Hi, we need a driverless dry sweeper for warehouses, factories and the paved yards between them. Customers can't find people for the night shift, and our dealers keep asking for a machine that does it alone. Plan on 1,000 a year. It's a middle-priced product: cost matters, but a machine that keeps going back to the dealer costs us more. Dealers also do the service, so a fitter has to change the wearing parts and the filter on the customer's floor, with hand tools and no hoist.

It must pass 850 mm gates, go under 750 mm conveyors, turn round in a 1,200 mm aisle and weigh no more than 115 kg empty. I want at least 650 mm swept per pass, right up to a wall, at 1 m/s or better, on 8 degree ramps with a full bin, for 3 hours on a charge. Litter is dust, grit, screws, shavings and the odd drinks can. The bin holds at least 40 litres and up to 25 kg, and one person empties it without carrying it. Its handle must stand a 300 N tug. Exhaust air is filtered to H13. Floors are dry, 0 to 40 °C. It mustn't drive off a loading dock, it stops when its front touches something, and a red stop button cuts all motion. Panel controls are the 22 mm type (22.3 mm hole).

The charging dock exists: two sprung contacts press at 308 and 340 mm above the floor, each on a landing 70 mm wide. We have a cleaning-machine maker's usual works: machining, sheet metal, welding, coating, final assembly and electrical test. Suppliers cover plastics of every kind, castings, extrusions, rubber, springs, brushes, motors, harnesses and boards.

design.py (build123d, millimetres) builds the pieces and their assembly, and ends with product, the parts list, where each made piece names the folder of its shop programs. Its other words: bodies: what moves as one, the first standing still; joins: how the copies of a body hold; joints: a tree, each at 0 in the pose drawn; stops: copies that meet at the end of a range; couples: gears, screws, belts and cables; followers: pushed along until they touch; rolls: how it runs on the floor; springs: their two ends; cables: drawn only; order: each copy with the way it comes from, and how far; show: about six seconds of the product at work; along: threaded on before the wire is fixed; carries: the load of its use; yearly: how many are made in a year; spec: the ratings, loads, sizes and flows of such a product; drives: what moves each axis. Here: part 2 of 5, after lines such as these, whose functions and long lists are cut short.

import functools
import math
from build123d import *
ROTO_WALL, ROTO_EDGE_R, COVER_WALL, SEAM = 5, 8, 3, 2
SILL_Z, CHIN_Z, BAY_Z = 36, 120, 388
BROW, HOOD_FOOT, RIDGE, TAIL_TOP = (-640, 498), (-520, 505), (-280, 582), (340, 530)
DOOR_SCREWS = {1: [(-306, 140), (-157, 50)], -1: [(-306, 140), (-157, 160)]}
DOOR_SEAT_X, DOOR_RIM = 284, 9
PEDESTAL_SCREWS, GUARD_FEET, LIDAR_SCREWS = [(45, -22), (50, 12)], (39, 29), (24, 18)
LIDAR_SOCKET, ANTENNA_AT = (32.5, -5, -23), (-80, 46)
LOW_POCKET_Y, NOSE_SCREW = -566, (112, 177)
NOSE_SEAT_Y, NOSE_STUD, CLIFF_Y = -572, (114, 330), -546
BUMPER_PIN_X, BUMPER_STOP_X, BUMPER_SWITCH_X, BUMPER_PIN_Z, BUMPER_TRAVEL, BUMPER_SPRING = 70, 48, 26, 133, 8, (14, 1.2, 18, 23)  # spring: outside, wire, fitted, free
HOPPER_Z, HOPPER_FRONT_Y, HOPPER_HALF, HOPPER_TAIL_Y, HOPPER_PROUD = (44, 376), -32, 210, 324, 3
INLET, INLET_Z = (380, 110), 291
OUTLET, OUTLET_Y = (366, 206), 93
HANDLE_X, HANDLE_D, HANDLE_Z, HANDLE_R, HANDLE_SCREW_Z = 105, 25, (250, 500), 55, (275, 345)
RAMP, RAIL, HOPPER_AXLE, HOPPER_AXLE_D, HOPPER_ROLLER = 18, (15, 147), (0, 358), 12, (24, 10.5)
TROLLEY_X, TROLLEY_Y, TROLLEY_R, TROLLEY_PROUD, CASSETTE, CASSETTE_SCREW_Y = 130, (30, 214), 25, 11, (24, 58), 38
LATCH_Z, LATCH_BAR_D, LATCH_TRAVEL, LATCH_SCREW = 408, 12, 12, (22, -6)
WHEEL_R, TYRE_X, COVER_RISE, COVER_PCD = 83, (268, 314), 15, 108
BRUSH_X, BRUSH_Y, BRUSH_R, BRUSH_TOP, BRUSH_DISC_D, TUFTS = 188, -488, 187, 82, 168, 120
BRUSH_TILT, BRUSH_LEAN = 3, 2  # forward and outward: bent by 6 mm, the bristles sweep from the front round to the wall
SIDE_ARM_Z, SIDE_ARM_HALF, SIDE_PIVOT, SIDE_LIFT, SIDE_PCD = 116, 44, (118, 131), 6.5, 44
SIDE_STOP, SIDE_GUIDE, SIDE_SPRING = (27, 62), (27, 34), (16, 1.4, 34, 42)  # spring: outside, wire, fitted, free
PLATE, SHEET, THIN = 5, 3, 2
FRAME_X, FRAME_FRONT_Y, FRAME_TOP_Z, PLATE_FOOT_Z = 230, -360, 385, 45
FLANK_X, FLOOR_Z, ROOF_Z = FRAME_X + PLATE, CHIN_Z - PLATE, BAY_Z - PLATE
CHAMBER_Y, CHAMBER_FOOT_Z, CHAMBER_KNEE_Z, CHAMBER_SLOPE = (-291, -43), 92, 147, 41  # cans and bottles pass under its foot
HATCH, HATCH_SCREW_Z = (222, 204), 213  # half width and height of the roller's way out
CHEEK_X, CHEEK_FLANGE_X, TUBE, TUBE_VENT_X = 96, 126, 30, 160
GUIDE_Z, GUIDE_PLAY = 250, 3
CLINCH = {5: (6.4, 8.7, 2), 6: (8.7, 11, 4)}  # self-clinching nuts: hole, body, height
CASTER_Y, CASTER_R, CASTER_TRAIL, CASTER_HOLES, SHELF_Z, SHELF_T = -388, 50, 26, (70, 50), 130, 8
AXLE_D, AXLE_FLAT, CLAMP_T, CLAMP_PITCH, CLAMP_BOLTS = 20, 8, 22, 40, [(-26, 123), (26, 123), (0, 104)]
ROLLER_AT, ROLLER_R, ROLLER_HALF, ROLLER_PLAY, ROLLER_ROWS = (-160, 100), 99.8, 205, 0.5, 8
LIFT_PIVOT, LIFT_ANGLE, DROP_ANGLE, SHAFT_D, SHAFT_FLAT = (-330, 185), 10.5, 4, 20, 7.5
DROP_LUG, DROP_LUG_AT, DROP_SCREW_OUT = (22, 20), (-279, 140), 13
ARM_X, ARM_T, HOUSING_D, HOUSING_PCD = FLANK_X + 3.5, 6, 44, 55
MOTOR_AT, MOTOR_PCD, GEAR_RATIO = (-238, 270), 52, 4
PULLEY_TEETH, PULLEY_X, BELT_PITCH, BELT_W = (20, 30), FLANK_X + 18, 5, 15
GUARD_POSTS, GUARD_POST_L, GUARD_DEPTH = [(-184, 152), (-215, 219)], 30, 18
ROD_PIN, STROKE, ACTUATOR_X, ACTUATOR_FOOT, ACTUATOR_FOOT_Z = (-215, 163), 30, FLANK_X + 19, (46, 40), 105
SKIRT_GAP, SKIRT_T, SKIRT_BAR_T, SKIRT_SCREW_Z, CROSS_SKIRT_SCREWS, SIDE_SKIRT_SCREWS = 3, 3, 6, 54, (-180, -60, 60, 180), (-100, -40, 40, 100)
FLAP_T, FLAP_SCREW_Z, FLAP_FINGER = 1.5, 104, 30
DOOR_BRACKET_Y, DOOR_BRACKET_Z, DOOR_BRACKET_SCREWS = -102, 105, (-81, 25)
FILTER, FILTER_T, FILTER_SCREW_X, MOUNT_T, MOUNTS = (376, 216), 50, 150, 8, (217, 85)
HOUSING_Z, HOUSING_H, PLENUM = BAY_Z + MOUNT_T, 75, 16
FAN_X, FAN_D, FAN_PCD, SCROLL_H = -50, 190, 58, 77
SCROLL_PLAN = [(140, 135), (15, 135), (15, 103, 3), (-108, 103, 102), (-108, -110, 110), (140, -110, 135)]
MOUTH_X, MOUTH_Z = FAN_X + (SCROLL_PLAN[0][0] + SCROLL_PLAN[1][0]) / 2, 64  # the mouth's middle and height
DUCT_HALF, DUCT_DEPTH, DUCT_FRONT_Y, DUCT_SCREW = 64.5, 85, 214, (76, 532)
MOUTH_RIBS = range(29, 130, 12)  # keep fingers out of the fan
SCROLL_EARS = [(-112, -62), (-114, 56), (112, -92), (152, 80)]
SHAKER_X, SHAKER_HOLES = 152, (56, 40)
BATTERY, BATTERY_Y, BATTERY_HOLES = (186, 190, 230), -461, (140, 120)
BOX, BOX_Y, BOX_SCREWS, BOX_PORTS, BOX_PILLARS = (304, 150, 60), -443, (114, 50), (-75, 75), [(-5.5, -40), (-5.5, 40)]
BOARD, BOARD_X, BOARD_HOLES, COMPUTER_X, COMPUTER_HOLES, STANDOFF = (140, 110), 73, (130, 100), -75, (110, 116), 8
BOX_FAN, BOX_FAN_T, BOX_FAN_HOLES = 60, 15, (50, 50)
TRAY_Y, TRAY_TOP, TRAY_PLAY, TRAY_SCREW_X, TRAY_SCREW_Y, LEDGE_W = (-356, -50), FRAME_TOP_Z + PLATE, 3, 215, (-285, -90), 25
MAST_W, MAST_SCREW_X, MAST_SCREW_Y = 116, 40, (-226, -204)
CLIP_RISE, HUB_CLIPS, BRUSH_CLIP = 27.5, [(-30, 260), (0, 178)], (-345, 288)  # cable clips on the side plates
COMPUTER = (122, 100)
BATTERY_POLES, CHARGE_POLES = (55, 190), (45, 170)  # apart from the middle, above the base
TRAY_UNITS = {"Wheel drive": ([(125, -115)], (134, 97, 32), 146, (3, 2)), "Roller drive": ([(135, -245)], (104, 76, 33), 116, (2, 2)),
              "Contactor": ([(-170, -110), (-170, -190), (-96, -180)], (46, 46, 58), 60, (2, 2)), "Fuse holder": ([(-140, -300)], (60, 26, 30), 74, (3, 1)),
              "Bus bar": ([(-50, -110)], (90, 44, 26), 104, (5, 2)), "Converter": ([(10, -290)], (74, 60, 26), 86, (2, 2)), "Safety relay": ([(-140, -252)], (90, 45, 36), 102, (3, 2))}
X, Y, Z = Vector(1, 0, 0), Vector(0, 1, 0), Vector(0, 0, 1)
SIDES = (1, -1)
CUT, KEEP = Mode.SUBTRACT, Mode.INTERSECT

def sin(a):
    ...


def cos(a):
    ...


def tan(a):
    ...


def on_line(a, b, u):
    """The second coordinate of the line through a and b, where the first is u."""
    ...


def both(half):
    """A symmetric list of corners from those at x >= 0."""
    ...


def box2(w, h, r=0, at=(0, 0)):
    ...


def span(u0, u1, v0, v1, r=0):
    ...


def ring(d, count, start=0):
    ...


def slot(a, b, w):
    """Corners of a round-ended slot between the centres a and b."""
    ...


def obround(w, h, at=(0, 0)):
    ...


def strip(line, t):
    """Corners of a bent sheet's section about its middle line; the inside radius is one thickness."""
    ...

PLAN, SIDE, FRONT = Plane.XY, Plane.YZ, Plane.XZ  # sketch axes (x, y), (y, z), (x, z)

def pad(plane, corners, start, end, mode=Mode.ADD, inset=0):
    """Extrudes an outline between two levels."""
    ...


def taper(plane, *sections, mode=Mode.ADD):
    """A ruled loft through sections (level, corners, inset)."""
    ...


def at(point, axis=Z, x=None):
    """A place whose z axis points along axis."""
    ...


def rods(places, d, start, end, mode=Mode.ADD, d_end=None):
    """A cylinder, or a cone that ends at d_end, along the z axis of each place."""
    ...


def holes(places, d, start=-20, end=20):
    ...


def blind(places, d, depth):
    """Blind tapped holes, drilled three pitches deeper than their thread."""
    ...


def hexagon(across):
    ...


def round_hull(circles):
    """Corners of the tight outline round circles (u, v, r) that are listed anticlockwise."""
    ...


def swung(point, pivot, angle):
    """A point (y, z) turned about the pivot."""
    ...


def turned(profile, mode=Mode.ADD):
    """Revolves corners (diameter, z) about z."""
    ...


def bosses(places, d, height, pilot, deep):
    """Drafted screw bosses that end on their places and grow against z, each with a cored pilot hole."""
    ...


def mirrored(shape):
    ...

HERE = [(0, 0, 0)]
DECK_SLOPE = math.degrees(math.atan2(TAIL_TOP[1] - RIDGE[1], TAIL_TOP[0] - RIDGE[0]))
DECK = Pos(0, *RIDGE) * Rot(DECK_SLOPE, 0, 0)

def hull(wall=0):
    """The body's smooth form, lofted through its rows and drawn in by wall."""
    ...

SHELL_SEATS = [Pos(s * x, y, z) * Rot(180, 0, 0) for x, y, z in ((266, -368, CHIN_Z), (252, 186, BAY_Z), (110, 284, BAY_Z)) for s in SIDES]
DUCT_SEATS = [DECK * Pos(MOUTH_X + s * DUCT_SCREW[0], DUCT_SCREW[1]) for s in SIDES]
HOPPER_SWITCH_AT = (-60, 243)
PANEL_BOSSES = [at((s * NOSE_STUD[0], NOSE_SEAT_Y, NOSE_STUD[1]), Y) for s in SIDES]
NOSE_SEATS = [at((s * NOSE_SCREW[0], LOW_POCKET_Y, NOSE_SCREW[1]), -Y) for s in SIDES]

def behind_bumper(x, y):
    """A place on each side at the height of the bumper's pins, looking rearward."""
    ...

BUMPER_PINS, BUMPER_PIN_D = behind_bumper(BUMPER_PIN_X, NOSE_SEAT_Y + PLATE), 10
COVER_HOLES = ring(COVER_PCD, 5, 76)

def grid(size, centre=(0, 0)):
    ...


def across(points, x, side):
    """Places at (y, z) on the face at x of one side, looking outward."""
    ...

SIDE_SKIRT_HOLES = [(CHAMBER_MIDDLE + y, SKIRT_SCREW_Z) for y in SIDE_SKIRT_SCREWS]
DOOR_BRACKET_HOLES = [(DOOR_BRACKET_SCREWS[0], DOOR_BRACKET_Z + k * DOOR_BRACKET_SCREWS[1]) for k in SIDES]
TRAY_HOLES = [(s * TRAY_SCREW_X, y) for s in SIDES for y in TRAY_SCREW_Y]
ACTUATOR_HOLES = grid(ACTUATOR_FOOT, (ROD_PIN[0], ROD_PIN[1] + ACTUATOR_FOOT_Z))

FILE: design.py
FLANK_PORT, FLANK_PORT_D, RELEASE_D = (-150, 345), 26, 15


def swept(point):
    """The lowest and the highest place of a point of the roller arms."""
    return swung(point, LIFT_PIVOT, -DROP_ANGLE), swung(point, LIFT_PIVOT, LIFT_ANGLE)


def side_plate(side):
    """Drawn flat: x is the robot's y, y its z."""
    front = CHAMBER_Y[0] - SHEET
    with BuildPart() as plate:
        pad(PLAN, [(FRAME_FRONT_Y, CHIN_Z), (front, CHIN_Z), (front, PLATE_FOOT_Z, 3), (-52, PLATE_FOOT_Z, 4), (-40, 28, 4), (100, 28, 6), (132, ROOF_Z, 4), (173, ROOF_Z), (173, BAY_Z),
                   (200, BAY_Z), (200, 408, 6), (160, 428, 20), (-305, 428, 20), (FRAME_FRONT_Y, 390, 6)], 0, PLATE)
        pad(PLAN, slot(*swept(ROLLER_AT), HOUSING_D + 4), -1, 5, CUT)
        holes([LIFT_PIVOT], SHAFT_D + 4)
        holes(CLAMP_BOLTS, 9)
        holes([(0, WHEEL_R)], RELEASE_D + 2)
        holes(DOOR_BRACKET_HOLES, 5)
        holes([*SIDE_SKIRT_HOLES, *HUB_CLIPS, BRUSH_CLIP], 5.5)
        holes([FLANK_PORT], FLANK_PORT_D)
        if side > 0:
            pad(PLAN, slot(*swept(MOTOR_AT), 80), -1, 5, CUT)
        else:
            holes(ACTUATOR_HOLES, 5)
    return plate.part


def make_left_side_plate():
    return side_plate(1)


def make_right_side_plate():
    return side_plate(-1)


def side_point(side, u, v, w):
    """A point given in a brush's axes."""
    return (brush_place(side) * Pos(u, v, w)).position


def guide_stud(side):
    p = side_point(side, *SIDE_GUIDE, SIDE_ARM_Z + SHEET)
    return p.X, p.Y


def make_floor_plate():
    edge, wing_x, wing_y, rear = DOOR_SEAT_X - 2 * PLATE, ARM_FACE + 2.5, DROP_LUG_AT[0] + 10, CHAMBER_Y[0] - SHEET
    with BuildPart() as plate:
        pad(PLAN, both([(88, NOSE_SEAT_Y + 2 * PLATE), (135, NOSE_SEAT_Y + 2 * PLATE, 60), (200, -519), (200, -484), (244, -484, 6), (edge, -400, 100),
                        (edge, wing_y, 4), (wing_x, wing_y, 4), (wing_x, rear, 3)]), FLOOR_Z, CHIN_Z)
        pad(PLAN, span(-84, 84, -532, CASTER_Y + 46, 10), FLOOR_Z, CHIN_Z, CUT)
        middle = FLOOR_Z + PLATE / 2
        pad(SIDE, strip([(NOSE_SEAT_Y + 20, middle), (NOSE_SEAT_Y + PLATE / 2, middle), (NOSE_SEAT_Y + PLATE / 2, BUMPER_PIN_Z + 12)], PLATE), -84, 84)
        y, z = DOOR_SCREWS[1][0]
        for s in SIDES:
            pad(FRONT, strip([(s * (edge - 10), middle), (s * (DOOR_SEAT_X - PLATE / 2), middle), (s * (DOOR_SEAT_X - PLATE / 2), z + 10)], PLATE), y - 13, y + 13)
            holes(across([(y, z)], DOOR_SEAT_X, s), 4, -PLATE, 0)
            holes([side_point(s, 0, -3, SIDE_ARM_Z - 9)], 76)
            holes([(*guide_stud(s), CHIN_Z)], 6)
        holes(BUMPER_PINS, BUMPER_PIN_D + 1, -PLATE, 0)
        holes([*behind_bumper(BUMPER_SWITCH_X, NOSE_SEAT_Y), (0, CLIFF_Y, FLOOR_Z)], 12, 0, PLATE)
        holes(SHELL_SEATS[:2], 6.6, -1, 5)
    return plate.part


def make_battery_shelf():
    """It bridges the cheeks, with the battery on it and the castor under it."""
    with BuildPart() as shelf:
        pad(PLAN, both([(50, -440, 12), (50, -540, 4), (CHEEK_X, -540), (CHEEK_X, CASTER_Y + 44, 6)]), 0, SHELF_T)
        holes(grid(BATTERY_HOLES, (0, BATTERY_Y)), 6.6)
        holes(grid(CASTER_HOLES, (0, CASTER_Y)), 8)
    return shelf.part


BOX_SEATS = [(s * BOX_SCREWS[0], BOX_Y + k * BOX_SCREWS[1], FRAME_TOP_Z) for s in SIDES for k in SIDES]


def make_left_cheek():
    front, top, middle = NOSE_SEAT_Y + 2 * SHEET, FRAME_TOP_Z - 2 * SHEET, CHEEK_X + SHEET / 2
    with BuildPart() as cheek:
        pad(SIDE, [(-556, CHIN_Z), (FRAME_FRONT_Y, CHIN_Z), (FRAME_FRONT_Y, top), (-520, top), (-545, 350, 4), (front, 350), (front, 308), (-556, 302, 4)], CHEEK_X, CHEEK_X + SHEET)
        for y, z in ((NOSE_SEAT_Y, NOSE_STUD[1]), (LOW_POCKET_Y + COVER_WALL, NOSE_SCREW[1])):
            pad(PLAN, strip([(middle, y + 16), (middle, y + SHEET / 2), (CHEEK_FLANGE_X, y + SHEET / 2)], SHEET), z - 15, z + 15)
        pad(FRONT, strip([(middle, top - 10), (middle, FRAME_TOP_Z - SHEET / 2), (CHEEK_FLANGE_X, FRAME_TOP_Z - SHEET / 2)], SHEET), -514, FRAME_FRONT_Y - 6)
        pad(SIDE, span(-520, -400, 165, 325, 25), 90, 105, CUT)
        holes(PANEL_BOSSES, 5.5, 0, SHEET)
        holes(NOSE_SEATS, CLINCH[5][0], -COVER_WALL - SHEET, 0)
        holes(BOX_SEATS, CLINCH[5][0], -SHEET, 0)
    return cheek.part


def make_right_cheek():
    with BuildPart() as cheek:
        add(mirrored(make_left_cheek()))
    return cheek.part


TUBE_VENTS = [(s * TUBE_VENT_X, 0, -TUBE / 2) for s in SIDES]  # let the air out in welding


def make_cross_tube():
    with BuildPart() as tube:
        pad(SIDE, box2(TUBE, TUBE, 3), -FRAME_X, FRAME_X)
        pad(SIDE, box2(TUBE, TUBE, 3), -FRAME_X, FRAME_X, CUT, 2)
        holes(TUBE_VENTS, 5.5, -1, 3)
    return tube.part


def make_chamber_hood():
    y, end = CHAMBER_Y[0] - SHEET / 2, CHAMBER_Y[1] - SHEET / 2 * sin(CHAMBER_SLOPE)
    with BuildPart() as hood:
        pad(SIDE, strip([(y, CHAMBER_FOOT_Z), (y, CHAMBER_KNEE_Z), (end, CHAMBER_KNEE_Z + (end - y) * tan(CHAMBER_SLOPE))], SHEET), -FRAME_X, FRAME_X)
        holes([at((x, y, FLAP_SCREW_Z), Y) for x in CROSS_SKIRT_SCREWS], 5.5, -SHEET, SHEET)
    return hood.part


HATCH_HOLES = [(x, HATCH_SCREW_Z) for x in CROSS_SKIRT_SCREWS]


def make_bulkhead():
    with BuildPart() as wall:
        pad(PLAN, both([(*HATCH, 6), (HATCH[0], PLATE_FOOT_Z), (FRAME_X, PLATE_FOOT_Z), (FRAME_X, ROOF_Z)]), 0, SHEET)
        pad(PLAN, box2(*INLET, 20, (0, INLET_Z)), -1, 5, CUT)
        holes(HATCH_HOLES, CLINCH[5][0])
    return wall.part


def make_roller_hatch():
    """The chamber's rear wall, with the rear skirt on it. The fan's suction draws its ears onto the bulkhead; its waist passes the wheels' screws."""
    ear, waist, low, high = FRAME_X - 2, HATCH[0] - 1, PLATE_FOOT_Z + 25, HATCH[1] - 12
    with BuildPart() as hatch:
        pad(PLAN, both([(ear, PLATE_FOOT_Z, 4), (ear, low, 3), (waist, low, 3), (waist, high, 3), (ear, high, 3), (ear, HATCH_SCREW_Z + 8.5, 4)]), 0, THIN)
        holes([*HATCH_HOLES, *((x, SKIRT_SCREW_Z) for x in CROSS_SKIRT_SCREWS)], 5.5)
    return hatch.part


MOUNT_SEATS = [(s * MOUNTS[0], OUTLET_Y + k * MOUNTS[1]) for s in SIDES for k in SIDES]


def make_filter_deck():
    with BuildPart() as deck:
        pad(PLAN, both([(FRAME_X, CHAMBER_Y[1]), (FRAME_X, 173), (265, 173, 4), (256, 228, 30), (130, 295, 100), (32, 302, 10), (32, HANDLE_Y + 9, 6)]), 0, PLATE)
        pad(PLAN, box2(FILTER[0] + 4, FILTER[1] + 4, 8, (0, OUTLET_Y)), -1, 6, CUT)
        holes([(p.position.X, p.position.Y) for p in SHELL_SEATS[2:]], 6.6)
        holes(MOUNT_SEATS, 4)
        holes([(s * LATCH_SCREW[0], HANDLE_Y + LATCH_SCREW[1]) for s in SIDES], 5)
        holes([HOPPER_SWITCH_AT], 12)
    return deck.part


def make_hopper_rail():
    """A ramp of flat bar; its foot lies 7 under the roller of a hopper that stands on the floor."""
    with BuildPart() as rail:
        pad(PLAN, box2(RAIL[0], PLATE, at=(0, PLATE / 2)), 0, RAIL[1])
    return rail.part


def make_hopper_guide():
    with BuildPart() as guide:
        reach = FRAME_X - HOPPER_HALF - GUIDE_PLAY
        pad(PLAN, [(0, -25), (reach, -25, 2), (reach, 85, 20), (3, 116), (0, 116)], -PLATE / 2, PLATE / 2)
    return guide.part


def make_tray_ledge():
    with BuildPart() as ledge:
        pad(PLAN, span(FRAME_X - LEDGE_W, FRAME_X, TRAY_SCREW_Y[0] - 15, TRAY_SCREW_Y[1] + 15), 0, PLATE)
        holes(TRAY_HOLES[:2], 5)
    return ledge.part


def side_pivot(side):
    return side_point(side, 0, *SIDE_PIVOT)


EAR_X = SIDE_ARM_HALF + 1.5


def make_pivot_bracket():
    """Its outer ear has the lower hole, which leans the brush toward the wall."""
    high = side_pivot(1).Z - CHIN_Z
    x = EAR_X + SHEET / 2
    with BuildPart() as bracket:
        pad(FRONT, strip([(-x, high + 13), (-x, SHEET / 2), (x, SHEET / 2), (x, high + 13)], SHEET), -15, 15)
        pad(SIDE, [(-15, -1), (15, -1), (15, high + 13, 10), (-15, high + 13, 10)], -60, 60, KEEP)
        holes([at((s * x, 0, high - s * x * tan(BRUSH_LEAN)), X) for s in SIDES], 10.2, -SHEET, SHEET)
    return bracket.part


def make_door_bracket():
    """Its prong passes under the belt guard on the left; turned over on the right, it passes over the idler unit."""
    y, (screw_y, reach) = DOOR_BRACKET_Y, DOOR_BRACKET_SCREWS
    tab_y, tab_z = DOOR_SCREWS[1][1][0], DOOR_SCREWS[1][1][1] - DOOR_BRACKET_Z
    x, half = DOOR_SEAT_X - PLATE / 2, reach + 12
    with BuildPart() as bracket:
        pad(PLAN, strip([(FLANK_X + PLATE / 2, screw_y + 11), (FLANK_X + PLATE / 2, y), (x, y), (x, y - 16)], PLATE), -half, half)
        pad(SIDE, [(y - 10, half), (y - 22, half, 4), (y - 22, tab_z + 9, 5), (tab_y - 9, tab_z + 9, 6), (tab_y - 9, tab_z - 9, 6), (y - 10, tab_z - 9, 4)], DOOR_SEAT_X - PLATE, DOOR_SEAT_X)
        holes(across([(screw_y, k * reach) for k in SIDES], FLANK_X, 1), 5.5, 0, PLATE)
        holes(across([(tab_y, tab_z)], DOOR_SEAT_X, 1), 4, -PLATE, 0)
    return bracket.part


# ---------------------------------------------------------------- Wheels

def clamp_bolts():
    return [at((CLAMP_T * -0.5, y, z - WHEEL_R), -X) for y, z in CLAMP_BOLTS]


CAP_SCREWS = [Pos(0, s * CLAMP_PITCH / 2, AXLE_FLAT) * Rot(180, 0, 0) for s in SIDES]
CAP_DEPTH = 18


def make_wheel_block():
    """Its underside bears on the flat of the hub motor's shaft"""
    with BuildPart() as block:
        pad(SIDE, span(-38, 38, AXLE_FLAT, AXLE_FLAT + 45), -CLAMP_T / 2, CLAMP_T / 2)
        holes(clamp_bolts(), 8, -CLAMP_T, 0)
        blind(CAP_SCREWS, 8, 17)
    return block.part


def make_wheel_cap():
    with BuildPart() as cap:
        pad(SIDE, span(-30, 30, -CAP_DEPTH, AXLE_FLAT - 1), -10, 10)
        pad(SIDE, slot((0, 0), (0, 20), AXLE_D), -11, 11, CUT)
        holes(CAP_SCREWS, 9, 0, 30)
    return cap.part


TYRE_W, AXLE_START = TYRE_X[1] - TYRE_X[0], FLANK_X + 2 - TYRE_X[0]
COVER_SEATS = [Pos(x, y, TYRE_W) for x, y in COVER_HOLES]


def make_hub_stator():
    """The knob of the brake's hand release reaches through the side plate into the hopper bay"""
    boss, knob = FLANK_X + CLAMP_T - TYRE_X[0], FRAME_X - TYRE_X[0]
    with BuildPart() as stator:
        turned([(0, AXLE_START), (AXLE_D - 2, AXLE_START), (AXLE_D, AXLE_START + 1), (AXLE_D, boss), (40, boss), (40, -0.2), (30, -0.2), (30, 7), (121, 7), (121, 35), (17, 35), (17, 42), (0, 42)])
        pad(PLAN, span(-15, 15, AXLE_FLAT, 15), AXLE_START, boss, CUT)
        rods(HERE, RELEASE_D, knob, AXLE_START)
        pad(PLAN, obround(RELEASE_D - 0.5, 5), knob - 8, knob)
    return stator.part


def make_hub_rotor():
    with BuildPart() as rotor:
        turned([(30.1, 0), (132, 0), (134, 2), (2 * WHEEL_R, 2, 9), (2 * WHEEL_R, TYRE_W - 1, 9), (144, TYRE_W - 1), (142, TYRE_W), (0, TYRE_W), (0, 42.2), (17.1, 42.2), (17.1, 36), (122, 36), (122, 6), (30.1, 6)])
        holes(COVER_SEATS, 4, -8, 0)
    return rotor.part


def make_caster_plate():
    with BuildPart() as plate:
        pad(PLAN, box2(92, 72, 8), -3, 0)
        turned([(0, -3), (44, -3), (44, -12), (16, -12), (16, -19), (22, -19), (22, -21), (0, -21)])
        holes(grid(CASTER_HOLES), 9)
    return plate.part


def make_caster_fork():
    drop = CASTER_R - SHELF_Z
    with BuildPart() as fork:
        turned([(16.1, -12.1), (56, -12.1), (56, -18.9), (16.1, -18.9)])
        for s in SIDES:
            pad(SIDE, [(-20, -18), (20, -18), (CASTER_TRAIL + 12, drop - 11, 9), (CASTER_TRAIL - 14, drop - 11, 9)], s * 16.2, s * 19)
        rods([at((0, CASTER_TRAIL, drop), X)], 10, -21, 21)
    return fork.part


def make_caster_wheel():
    rim = 2 * CASTER_R
    with BuildPart() as wheel:
        turned([(10.1, -16), (24, -16), (24, -10), (rim - 24, -10), (rim - 22, -15), (rim, -15, 6), (rim, 15, 6), (rim - 22, 15), (rim - 24, 10), (24, 10), (24, 16), (10.1, 16)])
    return wheel.part


# ---------------------------------------------------------------- Roller

HOUSING_HOLES = ring(HOUSING_PCD, 3, 180)  # all three are reached through the door
ARM_FACE = ARM_X + ARM_T
BEARING_X, BEARING, BEARING_SEAT = FLANK_X - 6, (15, 35, 15.9), 34.99  # 3202-2RS C3, in an M7 seat; its two rows take the belt's overhung pull
JOURNAL_D, PULLEY_SEAT_D = BEARING[0] + 0.012, BEARING[0] - 0.04  # m5 in the bearing


def roller_arm(top):
    """It shields the side plate's slot."""
    with BuildPart() as arm:
        pad(PLAN, round_hull([(*LIFT_PIVOT, 22), (*ROLLER_AT, 36), (*swept(ROLLER_AT)[1], 28), top]), 0, ARM_T)
        with BuildSketch():
            with Locations(LIFT_PIVOT):
                Circle(SHAFT_D / 2 + 0.1)
                Rectangle(30, 2 * SHAFT_FLAT + 0.2, mode=KEEP)
        extrude(amount=ARM_T, mode=CUT)
        holes([ROLLER_AT], HOUSING_D + 0.3)
        holes([(ROLLER_AT[0] + u, ROLLER_AT[1] + v) for u, v in HOUSING_HOLES], 5)
    return arm.part


MOTOR_HOLES = ring(MOTOR_PCD, 4, 70)


def make_drive_arm():
    """It closes the back of the belt guard."""
    with BuildPart() as arm:
        add(roller_arm((*MOTOR_AT, 43)))
        holes(GUARD_POSTS, 5)
        # Slots along the belt: inward to slip it over the flanges, outward for its tension
        way = (Vector(*MOTOR_AT) - Vector(*ROLLER_AT)).normalized()
        for (u, v), w in [((0, 0), 31), *((p, 5.5) for p in MOTOR_HOLES)]:
            pad(PLAN, slot(*[(MOTOR_AT[0] + u + k * way.X, MOTOR_AT[1] + v + k * way.Y) for k in (2, -4)], w), -1, 7, CUT)
    return arm.part


LIFT_PIN_R = 6.5  # the head of an M8 cap screw


def make_idler_arm():
    """The lift pin pulls on the top of its slot; with the rod out, the arm floats over the slot's length."""
    y, z = ROD_PIN
    lowered = lambda u, v, r: (*swung((u, v), LIFT_PIVOT, -LIFT_ANGLE), r)
    with BuildPart() as arm:
        add(roller_arm(lowered(y, z + STROKE, 19)))
        pad(PLAN, [lowered(*corner) for corner in span(y - 9, y + 11, z - LIFT_PIN_R, z + STROKE + LIFT_PIN_R, 4)], -1, 7, CUT)
    return arm.part


def make_drop_lug():
    with BuildPart() as lug:
        length, width = DROP_LUG
        pad(PLAN, [(0, -width / 2), (length, -width / 2, 5), (length, width / 2, 5), (0, width / 2)], 0, ARM_T)
        holes([(DROP_SCREW_OUT, 0)], 6)
    return lug.part


SHAFT_HALF = ARM_FACE - 0.2


def make_cross_shaft():
    d = SHAFT_D
    with BuildPart() as shaft:
        turned([(0, -SHAFT_HALF), (d - 1, -SHAFT_HALF), (d, 0.5 - SHAFT_HALF), (d, SHAFT_HALF - 0.5), (d - 1, SHAFT_HALF), (0, SHAFT_HALF)])
        for s in SIDES:
            for k in SIDES:
                pad(PLAN, box2(30, 10, at=(0, k * (SHAFT_FLAT + 5))), s * ARM_X, s * 250, CUT)
        blind([at((0, 0, s * SHAFT_HALF), Z * s) for s in SIDES], 8, 18)
    return shaft.part


def make_bush(bore, d, length, flange_d, flange_t):
    with BuildPart() as bush:
        turned([(bore, -length), (d - 0.6, -length), (d, 0.5 - length), (d, 0), (flange_d, 0), (flange_d, flange_t), (bore, flange_t)])
    return bush.part


HOUSING_FLANGE, HOUSING_LIP_D = 4, 30


def make_bearing_housing():
    """z = 0 bears on the arm."""
    start, seat = BEARING_X - ARM_FACE, BEARING_X + BEARING[2] - ARM_FACE
    with BuildPart() as housing:
        turned([(BEARING[1] + 1, start), (HOUSING_D - 1, start), (HOUSING_D, start + 0.5), (HOUSING_D, 0), (66, 0), (66, HOUSING_FLANGE - 0.5), (65, HOUSING_FLANGE), (HOUSING_LIP_D, HOUSING_FLANGE), (HOUSING_LIP_D, seat), (BEARING_SEAT, seat), (BEARING_SEAT, start + 0.5)])
        holes(HOUSING_HOLES, 5.5)
    return housing.part


PLUG_D, PLUG_L, PLUG_FLAT, STUB_SEAT, STUB_FLAT, COLLAR_GAP = 36, 15, 15, BEARING_X - ROLLER_HALF, 6.5, 0.4
STUB_BODY = [(0, -PLUG_L), (PLUG_D - 3, -PLUG_L), (PLUG_D, 1.5 - PLUG_L), (PLUG_D, 0), (42, 0), (42, 5), (30, 5), (30, STUB_SEAT - COLLAR_GAP), (20, STUB_SEAT - COLLAR_GAP), (20, STUB_SEAT), (JOURNAL_D, STUB_SEAT)]  # d30 keeps threads from the bearing
DRIVE_STUB_END, CLIP_Z = PULLEY_X + 20 - ROLLER_HALF, STUB_SEAT + BEARING[2]


def make_drive_stub():
    with BuildPart() as stub:
        d = PULLEY_SEAT_D
        turned([*STUB_BODY, (JOURNAL_D, CLIP_Z), (d, CLIP_Z + 0.5), (d, DRIVE_STUB_END - 0.5), (d - 1, DRIVE_STUB_END), (0, DRIVE_STUB_END)])
        pad(PLAN, span(-20, 20, PLUG_FLAT, 25), -PLUG_L, 0, CUT)
        pad(PLAN, span(-20, 20, STUB_FLAT, 25), DRIVE_STUB_END - 17, DRIVE_STUB_END, CUT)
    return stub.part


def make_idler_stub():
    d = PULLEY_SEAT_D
    with BuildPart() as stub:
        turned([*STUB_BODY, (JOURNAL_D, CLIP_Z), (12, CLIP_Z), (12, CLIP_Z + 1.35), (d, CLIP_Z + 1.35), (d, CLIP_Z + 4.5), (d - 1, CLIP_Z + 5), (0, CLIP_Z + 5)])
    return stub.part


def make_roller_brush():
    with BuildPart() as tuft:
        taper(SIDE, (28, box2(5, 16), 0), (ROLLER_R - 0.2, box2(11, 25), 0))
    end = ROLLER_HALF - ROLLER_PLAY
    with BuildPart() as brush:
        turned([(PLUG_D + 0.2, -end), (64, -end), (64, end), (PLUG_D + 0.2, end)])
        pad(PLAN, span(-12, 12, PLUG_FLAT + 0.1, 20), end - PLUG_L - 2, end)
        with Locations([Pos(0, 0, 27 * k) * Rot(0, 0, 360 / ROLLER_ROWS * row + 5 * abs(k)) for row in range(ROLLER_ROWS) for k in range(-7, 8)]):
            add(tuft.part)
    return brush.part


def make_roller_motor():
    with BuildPart() as motor:
        turned([(0, -150), (76, -150), (80, -148), (80, -52), (62, -52), (62, 0), (30, 0), (30, 3), (14.1, 3), (14.1, -30), (0, -30)])
        holes(MOTOR_HOLES, 5, -10, 0)
    return motor.part


def make_output_shaft(d, start, end, flat, flat_length):
    """A gearmotor's shaft, with a flat at its end."""
    with BuildPart() as shaft:
        turned([(0, start), (d, start), (d, end - 0.5), (d - 1, end), (0, end)])
        pad(PLAN, span(-d, d, flat, d), end - flat_length, end, CUT)
    return shaft.part


def pulley_d(teeth):
    return teeth * BELT_PITCH / math.pi - 1.14  # HTD 5M


SET_SCREW_Z = 10


def make_pulley(teeth, bore, hub):
    d = pulley_d(teeth)
    with BuildPart() as pulley:
        turned([(bore, -hub), (20, -hub), (20, 0), (d + 6, 0), (d + 6, 1.5), (d, 1.5), (d, 18.5), (d + 6, 18.5), (d + 6, 20), (bore, 20)])
        holes(ring(d - 1, teeth, 90), 3.05, 1.5, 18.5)
        holes([at((0, 0, SET_SCREW_Z), Y)], 5, 0, d)
    return pulley.part


def make_belt():
    wheels = [(*MOTOR_AT, pulley_d(PULLEY_TEETH[0]) / 2), (*ROLLER_AT, pulley_d(PULLEY_TEETH[1]) / 2)]
    with BuildPart() as belt:
        pad(PLAN, round_hull(wheels), 0, BELT_W, inset=-1.8)
        pad(PLAN, round_hull(wheels), 0, BELT_W, CUT)
    return belt.part

def guard_body(wall=0):
    plan = round_hull([(*MOTOR_AT, 25), (*ROLLER_AT, 33)])
    with BuildPart() as body:
        taper(PLAN, (-GUARD_DEPTH - wall, plan, wall - 0.4), (THIN - wall, plan, wall))
        fillet(body.edges().group_by(Axis.Z)[-1], 3 - wall)
    return body.part


def make_belt_guard():
    """z = 0 bears on the posts."""
    with BuildPart() as guard:
        add(guard_body())
        add(guard_body(THIN), mode=CUT)
        holes(GUARD_POSTS, 5.5)
    return guard.part


def make_guard_post():
    with BuildPart() as post:
        pad(PLAN, hexagon(8), 0, GUARD_POST_L)
        rods(HERE, 5, -ARM_T, 0)
        holes(HERE, 5, GUARD_POST_L - 10, GUARD_POST_L)
    return post.part


def make_actuator_case():
    """z = 0 is the rod's eye with the rod out; the foot lies toward +x."""
    foot, (width, length) = ACTUATOR_X - FLANK_X, ACTUATOR_FOOT
    with BuildPart() as case:
        turned([(0, 195), (28, 195), (32, 193), (32, 59), (26, 53), (14.1, 53), (14.1, 139), (0, 139)])
        pad(SIDE, box2(width + 14, length + 14, 4, (0, ACTUATOR_FOOT_Z)), foot - 3, foot)
        pad(SIDE, box2(16, length + 14, at=(0, ACTUATOR_FOOT_Z)), 10, foot)
        holes(across(grid(ACTUATOR_FOOT, (0, ACTUATOR_FOOT_Z)), foot, 1), 5.5, -4, 1)
    return case.part


EYE_HALF = 8


def make_actuator_rod():
    with BuildPart() as rod:
        rods(HERE, 14, 7, 100)
        rods([at((0, 0, 0), X)], 18, -EYE_HALF, EYE_HALF)
        rods(HERE, 12, 0, 8)
        holes([at((0, 0, 0), X)], 8.1)
    return rod.part


def skirt(corners, t, screws, screw_z, slits):
    """y is the height above the floor."""
    with BuildPart() as sheet:
        pad(PLAN, corners, 0, t)
        holes([(x, screw_z) for x in screws], 5.5)
        for x in slits:
            pad(PLAN, slot((x, -5), (x, screw_z - 18), 3), -1, 5, CUT)
    return sheet.part


def skirt_bar(length, screws):
    with BuildPart() as bar:
        pad(PLAN, box2(length, 16, 2, (0, SKIRT_SCREW_Z)), 0, SKIRT_BAR_T)
        holes([(x, SKIRT_SCREW_Z) for x in screws], 5)
    return bar.part


CROSS_SKIRT_L, SIDE_SKIRT_L, SKIRT_TOP = 2 * HATCH[0] - 4, CHAMBER_Y[1] - CHAMBER_Y[0] - 3, SKIRT_SCREW_Z + 8


def make_front_flap():
    """Its long thin fingers give way to a bottle cap, and fold back over a can."""
    half = CROSS_SKIRT_L / 2
    return skirt(span(-half, half, SKIRT_GAP, FLAP_SCREW_Z + 8, 2), FLAP_T, CROSS_SKIRT_SCREWS, FLAP_SCREW_Z, [FLAP_FINGER * (k + 0.5) for k in range(-7, 7)])


def make_cross_skirt():
    """Under the bulkhead it widens to meet the side skirts."""
    half, wide, step = CROSS_SKIRT_L / 2, FRAME_X - SKIRT_T - 1, PLATE_FOOT_Z - 1
    return skirt(both([(wide, SKIRT_GAP, 2), (wide, step, 2), (half, step, 2), (half, SKIRT_TOP, 2)]), SKIRT_T, CROSS_SKIRT_SCREWS, SKIRT_SCREW_Z, (-120, 0, 120))


def make_side_skirt():
    return skirt(span(-SIDE_SKIRT_L / 2, SIDE_SKIRT_L / 2, SKIRT_GAP, SKIRT_TOP, 2), SKIRT_T, SIDE_SKIRT_SCREWS, SKIRT_SCREW_Z, ())


def make_cross_skirt_bar():
    return skirt_bar(CROSS_SKIRT_L, CROSS_SKIRT_SCREWS)


def make_side_skirt_bar():
    return skirt_bar(SIDE_SKIRT_L - 20, SIDE_SKIRT_SCREWS)


# ---------------------------------------------------------------- Side brushes

BRUSH_SLANT = math.degrees(math.acos(cos(BRUSH_TILT) * cos(BRUSH_LEAN)))


def brush_place(side):
    """The middle of a brush's tip circle, whose outer front touches the floor."""
    return Pos(side * BRUSH_X, BRUSH_Y, BRUSH_R * sin(BRUSH_SLANT) + 0.2) * Rot(0, side * BRUSH_LEAN, 0) * Rot(BRUSH_TILT, 0, 0)


BRUSH_WEB, HUB_FLANGE, HUB_SET_Z = 5, 8, 15
BRUSH_HOLES, GEARBOX_HOLES = ring(SIDE_PCD, 3, 90), ring(SIDE_PCD, 3, -90)  # the brush's screws go in from above, between the gearbox's


def make_side_brush():
    rim, underside = BRUSH_DISC_D / 2, BRUSH_TOP - 9
    with BuildPart() as tuft:
        taper(PLAN, *[(z, [(r + a, 0), (r, b), (r - a, 0), (r, -b)], 0) for z, r, a, b in ((underside, rim - 5, 4.5, 1.95), (0.2, BRUSH_R - 6, 6, 4.6))])
    with BuildPart() as brush:
        turned([(20.2, BRUSH_TOP), (2 * rim - 6, BRUSH_TOP), (2 * rim, BRUSH_TOP - 3), (2 * rim, underside), (130, underside), (122, BRUSH_TOP - BRUSH_WEB), (20.2, BRUSH_TOP - BRUSH_WEB)])
        rods(BRUSH_HOLES, 14, underside, BRUSH_TOP - 1)
        holes(BRUSH_HOLES, 6, underside - 1, BRUSH_TOP + 1)
    return brush.part.solid().fuse(*[tuft.part.solid().rotate(Axis.Z, 360 * k / TUFTS) for k in range(TUFTS)], glue=True)


def make_brush_hub():
    """z = 0 bears on the brush"""
    with BuildPart() as hub:
        turned([(12, -4), (19, -4), (20, -3.5), (20, 0), (58, 0), (58, HUB_FLANGE), (30, HUB_FLANGE), (30, 21.5), (29, 22), (12, 22)])
        holes(BRUSH_HOLES, 6.6, 0, HUB_FLANGE)
        holes([at((0, 0, HUB_SET_Z), -Y)], 6, 0, 20)
    return hub.part


def make_side_arm():
    """z = 0 is its underside"""
    x, (y, z) = SIDE_ARM_HALF - SHEET / 2, (SIDE_PIVOT[0], SIDE_PIVOT[1] - SIDE_ARM_Z)
    front, tongue = 16, SIDE_PCD / 2 + 6
    with BuildPart() as arm:
        pad(FRONT, strip([(-x, z + 12), (-x, SHEET / 2), (x, SHEET / 2), (x, z + 12)], SHEET), front, y + 12)
        pad(SIDE, [(front, -1), (y + 12, -1), (y + 12, z + 12, 8), (front, z + 12, 8)], -50, 50, KEEP)
        pad(PLAN, both([(tongue, front + 2), (tongue, -tongue, tongue)]), 0, SHEET)
        holes(HERE, 18)
        holes(GEARBOX_HOLES, 5.5)
        holes([SIDE_STOP], CLINCH[6][0])
        pad(PLAN, obround(8, 12, SIDE_GUIDE), -1, 4, CUT)
        holes([at((0, y, z), X)], 12, -50, 50)
    return arm.part


def make_side_motor():
    with BuildPart() as motor:
        turned([(12.1, 0), (56, 0), (56, 36), (46, 42), (0, 42), (0, 30), (12.1, 30)])
        worm = at((-16, 0, 25), Y)
        rods([worm * Pos(-2, 0)], 20, -14, 30)
        rods([worm], 47, 30, 104)
        holes(HERE, 12.1, 0, 30)
        holes(GEARBOX_HOLES, 5, 0, 10)
    return motor.part


PIN_GRIP = 2 * (EAR_X + SHEET + 0.4)


def make_pivot_pin():
    """A clevis pin with a groove for its clip; z = 0 is under its head."""
    with BuildPart() as pin:
        turned([(0, 3), (15, 3), (16, 2.5), (16, 0), (9.95, 0), (9.95, -PIN_GRIP), (8, -PIN_GRIP), (8, -PIN_GRIP - 1.05), (9.95, -PIN_GRIP - 1.05), (9.95, -PIN_GRIP - 3.5), (8.95, -PIN_GRIP - 4), (0, -PIN_GRIP - 4)])
    return pin.part


def make_arm_spring():
    d, wire, fitted, _ = SIDE_SPRING
    return make_sleeve(d - 2 * wire, d, fitted)


def make_sleeve(bore, d, length):
    with BuildPart() as sleeve:
        turned([(bore, 0), (d, 0), (d, length), (bore, length)])
    return sleeve.part


# ---------------------------------------------------------------- Filter, fan and hopper fittings

HOUSING_TOP, FILTER_SEAT = HOUSING_Z + HOUSING_H, HOUSING_H - COVER_WALL - PLENUM
SCROLL_SEATS = [(FAN_X + x, y) for x, y in SCROLL_EARS]
SHAKER_SEATS = grid(SHAKER_HOLES, (SHAKER_X, -50))


def housing_body(wall=0):
    box = box2(FILTER[0] + 16, FILTER[1] + 16, 9)
    with BuildPart() as body:
        taper(PLAN, (-wall, box, wall - 1), (HOUSING_H - wall, box, wall + 1))
        fillet(body.edges().group_by(Axis.Z)[-1], 5 - wall)
    return body.part


def make_filter_housing():
    seat = box2(FILTER[0] - 14, FILTER[1] - 14, 8)
    with BuildPart() as housing:
        add(housing_body())
        taper(PLAN, (0, box2(2 * FRAME_X - 6, FILTER[1] + 46, 28), 0), (COVER_WALL, box2(2 * FRAME_X - 6, FILTER[1] + 46, 28), 0.1))
        add(housing_body(COVER_WALL), mode=CUT)
        # The rib that the filter's gasket seals on
        taper(PLAN, (FILTER_SEAT, seat, 0), (HOUSING_H - 1, seat, -0.3))
        taper(PLAN, (FILTER_SEAT, seat, 1.8), (HOUSING_H - COVER_WALL, seat, 2.1), mode=CUT)
        rods([(FAN_X, 0, HOUSING_H)], 125, -1, 6, d_end=124.6)
        rods([(FAN_X, 0, HOUSING_H)], 121, -4, 7, CUT, 120.4)
        bosses([Pos(s * FILTER_SCREW_X, 0, FILTER_SEAT) * Rot(180, 0, 0) for s in SIDES], 13, PLENUM + 1, 7, 15)
        seats = [(x, y, HOUSING_H) for x, y in SCROLL_SEATS + SHAKER_SEATS]
        rods(seats, 8.4, -1, -15, d_end=8)
        rods(seats, 3.4, 0, -13, CUT, 3.15)
        holes([(x, y - OUTLET_Y) for x, y in MOUNT_SEATS], 4.5)
    return housing.part


def make_filter():
    """Its own 6 mm gasket is drawn as the rib presses it, to 4, when the sleeves meet the bosses."""
    with BuildPart() as panel:
        pad(PLAN, box2(*FILTER, 6), -FILTER_T, 0)
        pad(PLAN, box2(*FILTER, 6), -FILTER_T, 0, CUT, 12)
        step, length = 11, FILTER[0] - 24
        folds = [(-length / 2 + step / 2 * k, -5 if k % 2 else 5 - FILTER_T) for k in range(round(2 * length / step) + 1)]
        pad(FRONT, [(x - 0.5, z) for x, z in folds[:1]] + [(x, z + 4) for x, z in folds] + [(x + 0.5, z) for x, z in folds[-1:]] + [(x, z - 4) for x, z in folds[::-1]], -FILTER[1] / 2 + 10, FILTER[1] / 2 - 10)
        rods([(s * FILTER_SCREW_X, 0) for s in SIDES], 22, -FILTER_T, 0)
        holes([(s * FILTER_SCREW_X, 0) for s in SIDES], 6.6, -60, 1)
    return panel.part


def gasket(inner, width, t, r):
    """Soft open-cell polyurethane foam with a skin, 3 kPa at a third's squeeze; drawn at its free thickness."""
    with BuildPart() as frame:
        pad(PLAN, box2(*inner, r), 0, t, inset=-width)
        pad(PLAN, box2(*inner, r), 0, t, CUT)
    return frame.part


def make_housing_gasket():
    return gasket((FILTER[0] + 16, FILTER[1] + 16), 12, 12, 8)  # squeezed to 8


def make_outlet_gasket():
    return gasket((FILTER[0] + 4, FILTER[1] + 4), 12, 10, 8)  # squeezed to 7, with 45 N


def make_inlet_gasket():
    return gasket((INLET[0] + 6, INLET[1] + 6), 10, 12, 23)  # squeezed to 8, with 30 N


SCROLL_MOUTH, FAN_HOLES = ((117, -1), (119, 90)), ring(FAN_PCD, 4, 45)


def scroll_body(wall=0):
    """Behind the fan its roof comes down to the height of the exhaust duct."""
    knee, lip = (FAN_D / 2, SCROLL_H), (SCROLL_MOUTH[0][0], MOUTH_Z)
    with BuildPart() as body:
        taper(PLAN, (-wall, SCROLL_PLAN, wall - 2), (SCROLL_H - wall, SCROLL_PLAN, wall))
        pad(SIDE, [*((y, on_line(knee, lip, y)) for y in (60, 160)), (160, 120), (60, 120)], -200, 200, CUT, -wall)
    return body.part


def make_fan_scroll():
    with BuildPart() as ribs:
        for x in MOUTH_RIBS:
            rib = box2(1.5, 8, 0.5, (x, SCROLL_MOUTH[0][0] - 7))
            taper(PLAN, (SCROLL_H / 8, rib, 0), (SCROLL_H - 1, rib, -0.6))
        add(scroll_body(COVER_WALL / 2), mode=KEEP)
    with BuildPart() as scroll:
        add(scroll_body())
        for x, y in SCROLL_EARS:
            taper(PLAN, (0, slot((x, y), (x * 0.7, y * 0.7), 14), 0), (COVER_WALL, slot((x, y), (x * 0.7, y * 0.7), 14), 0.1))
        add(scroll_body(COVER_WALL), mode=CUT)
        pad(SIDE, [*SCROLL_MOUTH, (150, 90), (150, -1)], -200, 200, CUT)
        add(ribs.part)
        holes(SCROLL_EARS, 4.6)
        holes([(x, y, SCROLL_H) for x, y in FAN_HOLES], 4.5)
        holes([(0, 0, SCROLL_H)], 12)
    return scroll.part


def make_exhaust_duct():
    """A channel from the scroll's mouth to the slots in the tail; the shell's flange is its roof. Drawn in the deck's axes."""
    top, floor, (left, right) = -ROTO_WALL - THIN / 2, -ROTO_WALL - DUCT_DEPTH, (MOUTH_X + s * DUCT_HALF for s in SIDES)
    front = lambda z: round((DUCT_FRONT_Y - RIDGE[0] + z * sin(DECK_SLOPE)) / cos(DECK_SLOPE))
    inside = DECK.inverse() * hull(ROTO_WALL)
    tail = lambda x, z: math.floor(max(p.Y for p, _ in inside.find_intersection_points(Axis((x, 0, z), Y))) - 1.5)
    high, low, brim = top - 5, floor + 5, DUCT_SCREW[0] - DUCT_HALF + 9
    with BuildPart() as duct:
        pad(FRONT, strip([(left + brim, top), (left, top), (left, floor), (right, floor), (right, top), (right - brim, top)], THIN), front(floor), tail(left + brim, top) - 6)
        for x in (left, right):
            pad(SIDE, [(front(high), high), (front(floor), low), (tail(x, low), low), (tail(x, high), high)], x - THIN / 2, x + THIN / 2)
        pad(PLAN, [(left - 5, front(floor)), *((x, tail(x, floor)) for x in (left - 5, MOUTH_X, right + 5)), (right + 5, front(floor))], floor - THIN / 2, floor + THIN / 2)
        holes([DECK.inverse() * p for p in DUCT_SEATS], CLINCH[5][0], -ROTO_WALL - THIN, 0)
    return duct.part


def make_fan_stator():
    with BuildPart() as stator:
        turned([(0, 0), (76, 0), (76, -9), (66, -9), (66, -36), (0, -36)])
        holes(FAN_HOLES, 4, -8, 0)
    return stator.part


def make_fan_rotor():
    with BuildPart() as rotor:
        turned([(0, -36.1), (66.2, -36.1), (66.2, -10), (FAN_D, -10), (FAN_D, -12), (76, -12), (72, -41), (0, -41)])
        turned([(FAN_D, -56), (134, -62), (127, -71), (131, -71), (137, -63.5), (FAN_D, -58)])
        for k in range(7):
            blade = [(r * cos(a + 360 * k / 7), r * sin(a + 360 * k / 7)) for r, a in ((68, 0), (81, -20), (94, -33), (94, -35), (79.5, -21), (66.5, -1))]
            pad(PLAN, blade, -58, -11)
    return rotor.part


def make_shaker_case():
    with BuildPart() as case:
        pad(PLAN, box2(SHAKER_HOLES[0] + 14, SHAKER_HOLES[1] + 14, 4), 0, 4)
        pad(PLAN, box2(24, 50), 4, 14)
        rods([at((0, 0, 29), Y)], 42, -38, 38)
        holes([at((0, 0, 29), Y)], 6.1, 10, 40)
        holes(grid(SHAKER_HOLES), 4.6, -1, 5)
    return case.part


def make_shaker_weight():
    with BuildPart() as weight:
        rods(HERE, 44, 39, 51)
        pad(PLAN, span(-25, 25, 6, 25), 38, 52, CUT)
        rods(HERE, 6, 10.1, 52)
    return weight.part


def make_rubber_mount():
    with BuildPart() as mount:
        rods(HERE, 12, 0, MOUNT_T)
        rods(HERE, 4, -6, MOUNT_T + 10)
    return mount.part


HANDLE_WALL, HANDLE_Y = 1.5, HOPPER_TAIL_Y + HANDLE_D / 2
PLUG_SHANK, PLUG_HEAD = (HANDLE_D - 2 * HANDLE_WALL - 0.2, 110), (24, 4)  # diameter, length
PLUG_HOLES = [z - HANDLE_Z[0] for z in HANDLE_SCREW_Z]


def make_handle_plug():
    """Shuts the tube's end, and keeps the screws from crushing it."""
    (d, length), (head, high) = PLUG_SHANK, PLUG_HEAD
    with BuildPart() as plug:
        turned([(0, -high), (head, -high), (head, 0), (d, 0), (d, length - 1), (d - 2, length), (0, length)])
        holes([at((0, 0, z), Y) for z in PLUG_HOLES], 5.5, -d, d)
    return plug.part


def make_handle_plate():
    """Spreads the handle's pull over the inside of the hopper's wall; y is the height."""
    low, high = HANDLE_SCREW_Z
    with BuildPart() as plate:
        pad(PLAN, span(-18, 18, low - 15, high + 15, 8), 0, PLATE)
        holes([(0, z) for z in HANDLE_SCREW_Z], 5)
    return plate.part


def make_hopper_handle():
    low, high = HANDLE_Z
    with BuildPart() as handle:
        with BuildLine(FRONT):
            FilletPolyline((-HANDLE_X, low), (-HANDLE_X, high), (HANDLE_X, high), (HANDLE_X, low), radius=HANDLE_R)
        with BuildSketch(Plane((-HANDLE_X, 0, low))):
            Circle(HANDLE_D / 2)
            Circle(HANDLE_D / 2 - HANDLE_WALL, mode=CUT)
        sweep()
        holes([at((s * HANDLE_X, 0, z), Y) for s in SIDES for z in HANDLE_SCREW_Z], 5.5)
        holes([at((s * HANDLE_X, 0, LATCH_Z), X) for s in SIDES], LATCH_BAR_D + 0.2)
    return handle.part


LATCH_BAR_HALF = HANDLE_X + HANDLE_D / 2 - 1


def make_latch_bar():
    """It passes through both legs of the handle, and is plug-welded."""
    with BuildPart() as bar:
        rods(HERE, LATCH_BAR_D, -LATCH_BAR_HALF, LATCH_BAR_HALF)
    return bar.part


LATCH_BAR_UP = LATCH_Z - BAY_Z
BOLT = box2(12, 8, at=(0, LATCH_BAR_D / 2 + 4))


def make_latch_body():
    """The bar lies on a jaw as steep as the ramps; slots in the foot set the inlet gasket's squeeze."""
    jaw = lambda y: (y, LATCH_BAR_UP - LATCH_BAR_D / 2 / cos(RAMP) - y * tan(RAMP))
    x, y = LATCH_SCREW
    with BuildPart() as body:
        pad(PLAN, span(-30, 30, -20, 9, 3), 0, 3)
        pad(SIDE, [(-20, 0), (15, 0), (15, 3), jaw(5), jaw(-8), (-8, 27), (17, 27), (17, 50, 3), (-6, 50, 3), (-20, 30)], -12, 12)
        pad(PLAN, BOLT, 26, 35 + LATCH_TRAVEL, CUT, -0.05)
        holes([(0, LATCH_BAR_D / 2 + 4)], 5.1, 30, 50)
        for s in SIDES:
            pad(PLAN, obround(5.5, 13.5, (s * x, y)), 0, 3, CUT)
    return body.part


def make_latch_pin():
    """The bar lifts it by its bevel; a hand on the hopper's handle reaches its grip."""
    y, tip = LATCH_BAR_D / 2, LATCH_BAR_UP - 4
    with BuildPart() as pin:
        pad(SIDE, [(y, tip), (y + 8, tip + 8 * tan(35)), (y + 8, 35), (y, 35)], -6, 6)
        rods([(0, y + 4)], 5, 35, 50)
        rods([(0, y + 4)], 8, 50, 64)
        pad(FRONT, obround(56, 9, (0, 66.5)), y - 1, y + 9)
    return pin.part


ROLLER_SEAT_X, HOPPER_AXLE_HALF, HOPPER_JOURNAL_D = HOPPER_HALF + 3, FRAME_X - GUIDE_PLAY, 9.95
AXLE_CLIP_X, AXLE_GROOVE, HOPPER_ROLLER_BORE = ROLLER_SEAT_X + HOPPER_ROLLER[1] + 0.3, (8, 1.05), 10.1  # the groove takes a DIN 6799 clip


def make_hopper_axle():
    """It crosses the hopper under the outlet, where it is the second grip for tipping."""
    d, (root, width) = HOPPER_JOURNAL_D, AXLE_GROOVE
    end = [(HOPPER_AXLE_D, ROLLER_SEAT_X - 0.5), (HOPPER_AXLE_D - 1, ROLLER_SEAT_X), (d, ROLLER_SEAT_X), (d, AXLE_CLIP_X), (root, AXLE_CLIP_X), (root, AXLE_CLIP_X + width), (d, AXLE_CLIP_X + width),
           (d, HOPPER_AXLE_HALF - 1), (d - 2, HOPPER_AXLE_HALF), (0, HOPPER_AXLE_HALF)]
    with BuildPart() as axle:
        turned([*((u, -z) for u, z in end[::-1]), *end])
    return axle.part


def make_hopper_roller():
    d, width = HOPPER_ROLLER
    with BuildPart() as roller:
        turned([(HOPPER_ROLLER_BORE, 0), (d, 0), (d, width - 1), (d - 2, width), (HOPPER_ROLLER_BORE, width)])
    return roller.part


TROLLEY_AXLE = at((0, 0, TROLLEY_R - TROLLEY_PROUD), X)


def make_wheel_cassette():
    """A closed pocket that is let into the hopper's floor; z = 0 bears on its underside."""
    high = 2 * TROLLEY_R - TROLLEY_PROUD + 4
    with BuildPart() as cassette:
        pad(PLAN, box2(CASSETTE[0] + 12, 2 * CASSETTE_SCREW_Y + 14, 8), -2, 0)
        pad(PLAN, box2(*CASSETTE, 5), 0, high)
        pad(PLAN, box2(*CASSETTE, 5), -2, high - 2, CUT, 2)
        rods([TROLLEY_AXLE], 6, -CASSETTE[0] / 2, CASSETTE[0] / 2)
        holes([(0, k * CASSETTE_SCREW_Y) for k in SIDES], 5.5)
    return cassette.part


def make_trolley_wheel():
    with BuildPart() as wheel:
        turned([(6.1, -9.8), (12, -9.8), (12, -8), (2 * TROLLEY_R, -8, 4), (2 * TROLLEY_R, 8, 4), (12, 8), (12, 9.8), (6.1, 9.8)])
    return wheel.part


def make_switch_target():
    with BuildPart() as bolt:
        turned([(0, -14), (6, -14), (6, 0), (20, 0), (20, 1), (19, 1.5), (0, 1.5)])
    return bolt.part


# ---------------------------------------------------------------- Battery, electronics and sensors

def make_battery():
    with BuildPart() as battery:
        pad(PLAN, box2(*BATTERY[:2], 8), 0, BATTERY[2])
        fillet(battery.edges().group_by(Axis.Z)[-1], 5)
        rods([at((s * x, k * BATTERY[1] / 2, z), Y * k) for k, (x, z) in zip(SIDES, (BATTERY_POLES, CHARGE_POLES)) for s in SIDES], 16, 0, 6)
        holes(grid(BATTERY_HOLES), 6, 0, 12)
    return battery.part


STANDOFFS = grid(BOARD_HOLES, (BOARD_X, 0)) + grid(COMPUTER_HOLES, (COMPUTER_X, 0))
PORT, PORT_Z, PILLAR_L = (84, 22), 34, 60
BOX_PORT_PLACES = [*(at((x, BOX[1] / 2, PORT_Z), Y) for x in BOX_PORTS), at((0, -BOX[1] / 2, PORT_Z), -Y)]


def make_electronics_box():
    x, y, high = BOX[0] / 2 - THIN / 2, BOX[1] / 2 - THIN / 2, BOX[2]
    with BuildPart() as box:
        pad(FRONT, strip([(-x, high), (-x, THIN / 2), (x, THIN / 2), (x, high)], THIN), -y + 4, y - 4)
        pad(SIDE, strip([(-y, high - 3), (-y, THIN / 2), (y, THIN / 2), (y, high - 3)], THIN), -x + 4, x - 4)
        holes([(u, v - BOX_Y) for u, v, _ in BOX_SEATS], 5.5)
        holes(STANDOFFS, 4.2)
        holes(BOX_PILLARS, 4.5)
        for place in BOX_PORT_PLACES:
            pad(Plane(place), obround(*PORT), -3, 1, CUT)
    return box.part


def make_box_lid():
    x, z = BOX[0] / 2 + THIN / 2 + 0.5, PILLAR_L + 1.5 * THIN
    with BuildPart() as lid:
        pad(FRONT, strip([(-x, z - 16), (-x, z), (x, z), (x, z - 16)], THIN), -BOX[1] / 2, BOX[1] / 2)
        holes([(*p, z) for p in BOX_PILLARS + grid(BOX_FAN_HOLES, (COMPUTER_X, 0))], 4.5)
        # The fan blows down on the computer's fins; the air leaves over the board
        holes([(COMPUTER_X, 0, z)], BOX_FAN - 4)
        for k in range(-4, 5):
            pad(PLAN, obround(5, 80, (BOARD_X + 12 * k, 0)), z - THIN, z + THIN, CUT)
    return lid.part


def make_box_fan():
    """Frame, hub and guard; the blades are left out"""
    with BuildPart() as fan:
        pad(PLAN, box2(BOX_FAN, BOX_FAN, 4), 0, BOX_FAN_T)
        holes(HERE, BOX_FAN - 3)
        rods(HERE, 26, 2, BOX_FAN_T)
        for k in range(-3, 4):
            pad(PLAN, box2(1.5, BOX_FAN - 1, at=(7.5 * k, 0)), BOX_FAN_T - 2, BOX_FAN_T)
        holes(grid(BOX_FAN_HOLES), 4)
    return fan.part


def make_lid_pillar():
    with BuildPart() as pillar:
        pad(PLAN, hexagon(7), 0, PILLAR_L)
        holes(HERE, 4, 0, 10)
        holes(HERE, 4, PILLAR_L - 10, PILLAR_L)
    return pillar.part


def make_cable_clip():
    """A stand-off with a barb for a 5.5 hole, and a tie round the cable, which runs along x."""
    with BuildPart() as clip:
        turned([(0, -PLATE - 3), (4, -PLATE - 3), (6.3, -PLATE - 0.6), (6.3, -PLATE - 0.1), (5.3, -PLATE - 0.1), (5.3, 0), (12, 0), (12, 2), (5, 3), (5, CLIP_RISE - 4), (0, CLIP_RISE - 4)])
        pad(PLAN, box2(1.4, 8), -PLATE - 3, 0, CUT)
        rods([at((0, 0, CLIP_RISE), X)], 10, -3, 3)
        holes([at((0, 0, CLIP_RISE), X)], 7.7)
    return clip.part


def make_round_grommet(d, t):
    """For a hole d in a wall t; z = 0 lies on the wall."""
    lip = round(1.06 * d)
    with BuildPart() as grommet:
        turned([(d - 4, -t - 1.5), (lip, -t - 1.5), (lip, -t), (d, -t), (d, 0), (d + 2, 0), (d + 2, 1.5), (d - 4, 1.5)])
    return grommet.part


def make_grommet():
    with BuildPart() as grommet:
        pad(PLAN, obround(*PORT), -THIN, 0)
        for start in (0, -THIN - 1.5):
            pad(PLAN, obround(*PORT), start, start + 1.5, inset=-1)
        pad(PLAN, obround(*PORT), -5, 3, CUT, 2)
    return grommet.part


def make_controller_board():
    with BuildPart() as board:
        pad(PLAN, box2(*BOARD, 3), 0, 1.6)
        holes(grid(BOARD_HOLES), 3.2)
    return board.part


def make_computer():
    with BuildPart() as computer:
        pad(PLAN, box2(COMPUTER_HOLES[0] + 12, COMPUTER_HOLES[1] + 10, 3), 0, 1.6)
        pad(PLAN, box2(*COMPUTER, 4), 1.6, 30)
        for k in range(-7, 8):
            pad(PLAN, box2(2.5, 96, at=(8 * k, 0)), 30, 42)
        holes(grid(COMPUTER_HOLES), 3.4)
    return computer.part


def unit_screws(name):
    places, _, pitch, _ = TRAY_UNITS[name]
    return [(x + s * pitch / 2, y) for x, y in places for s in SIDES]


def unit_terminal(name, column, row):
    _, (length, width, height), _, (columns, rows) = TRAY_UNITS[name]
    return Vector(length * ((column + 0.5) / columns - 0.5), width * ((row + 0.5) / rows - 0.5), height)


def make_tray_unit(name):
    """A cased unit with two screw ears, and its terminals on top."""
    _, (length, width, height), pitch, (columns, rows) = TRAY_UNITS[name]
    with BuildPart() as unit:
        pad(PLAN, box2(pitch + 12, min(width, 40), 3), 0, 3)
        pad(PLAN, box2(length, width, 3), 0, height - 6)
        rods([unit_terminal(name, i, j) for i in range(columns) for j in range(rows)], 12, -6, 0)
        holes([(s * pitch / 2, 0) for s in SIDES], 4.5)
    return unit.part


TRAY_PORTS, TRAY_PORT_D = [(0, -170), (-70, -300), (150, -185)], 34
MAST_FEET = [(s * MAST_SCREW_X, y) for s in SIDES for y in MAST_SCREW_Y]


def make_power_tray():
    """It lies on the cross tube and two ledges, carries the lidar's mast and takes the drives' heat."""
    half = FRAME_X - TRAY_PLAY
    with BuildPart() as tray:
        pad(PLAN, span(-half, half, *TRAY_Y, 6), 0, PLATE)
        holes([p for name in TRAY_UNITS for p in unit_screws(name)], 4)
        holes(MAST_FEET, 5)
        holes(TRAY_PORTS, TRAY_PORT_D)
        for p in TRAY_HOLES:
            pad(PLAN, obround(9, 6, p), 0, PLATE, CUT)
    return tray.part


LIDAR_HOLES = grid([2 * v for v in LIDAR_SCREWS])  # Livox Mid-360: four M3 on 48 x 36
LIDAR_PLUG_D, LIDAR_PLUG_X = 15, LIDAR_SOCKET[0] + 18
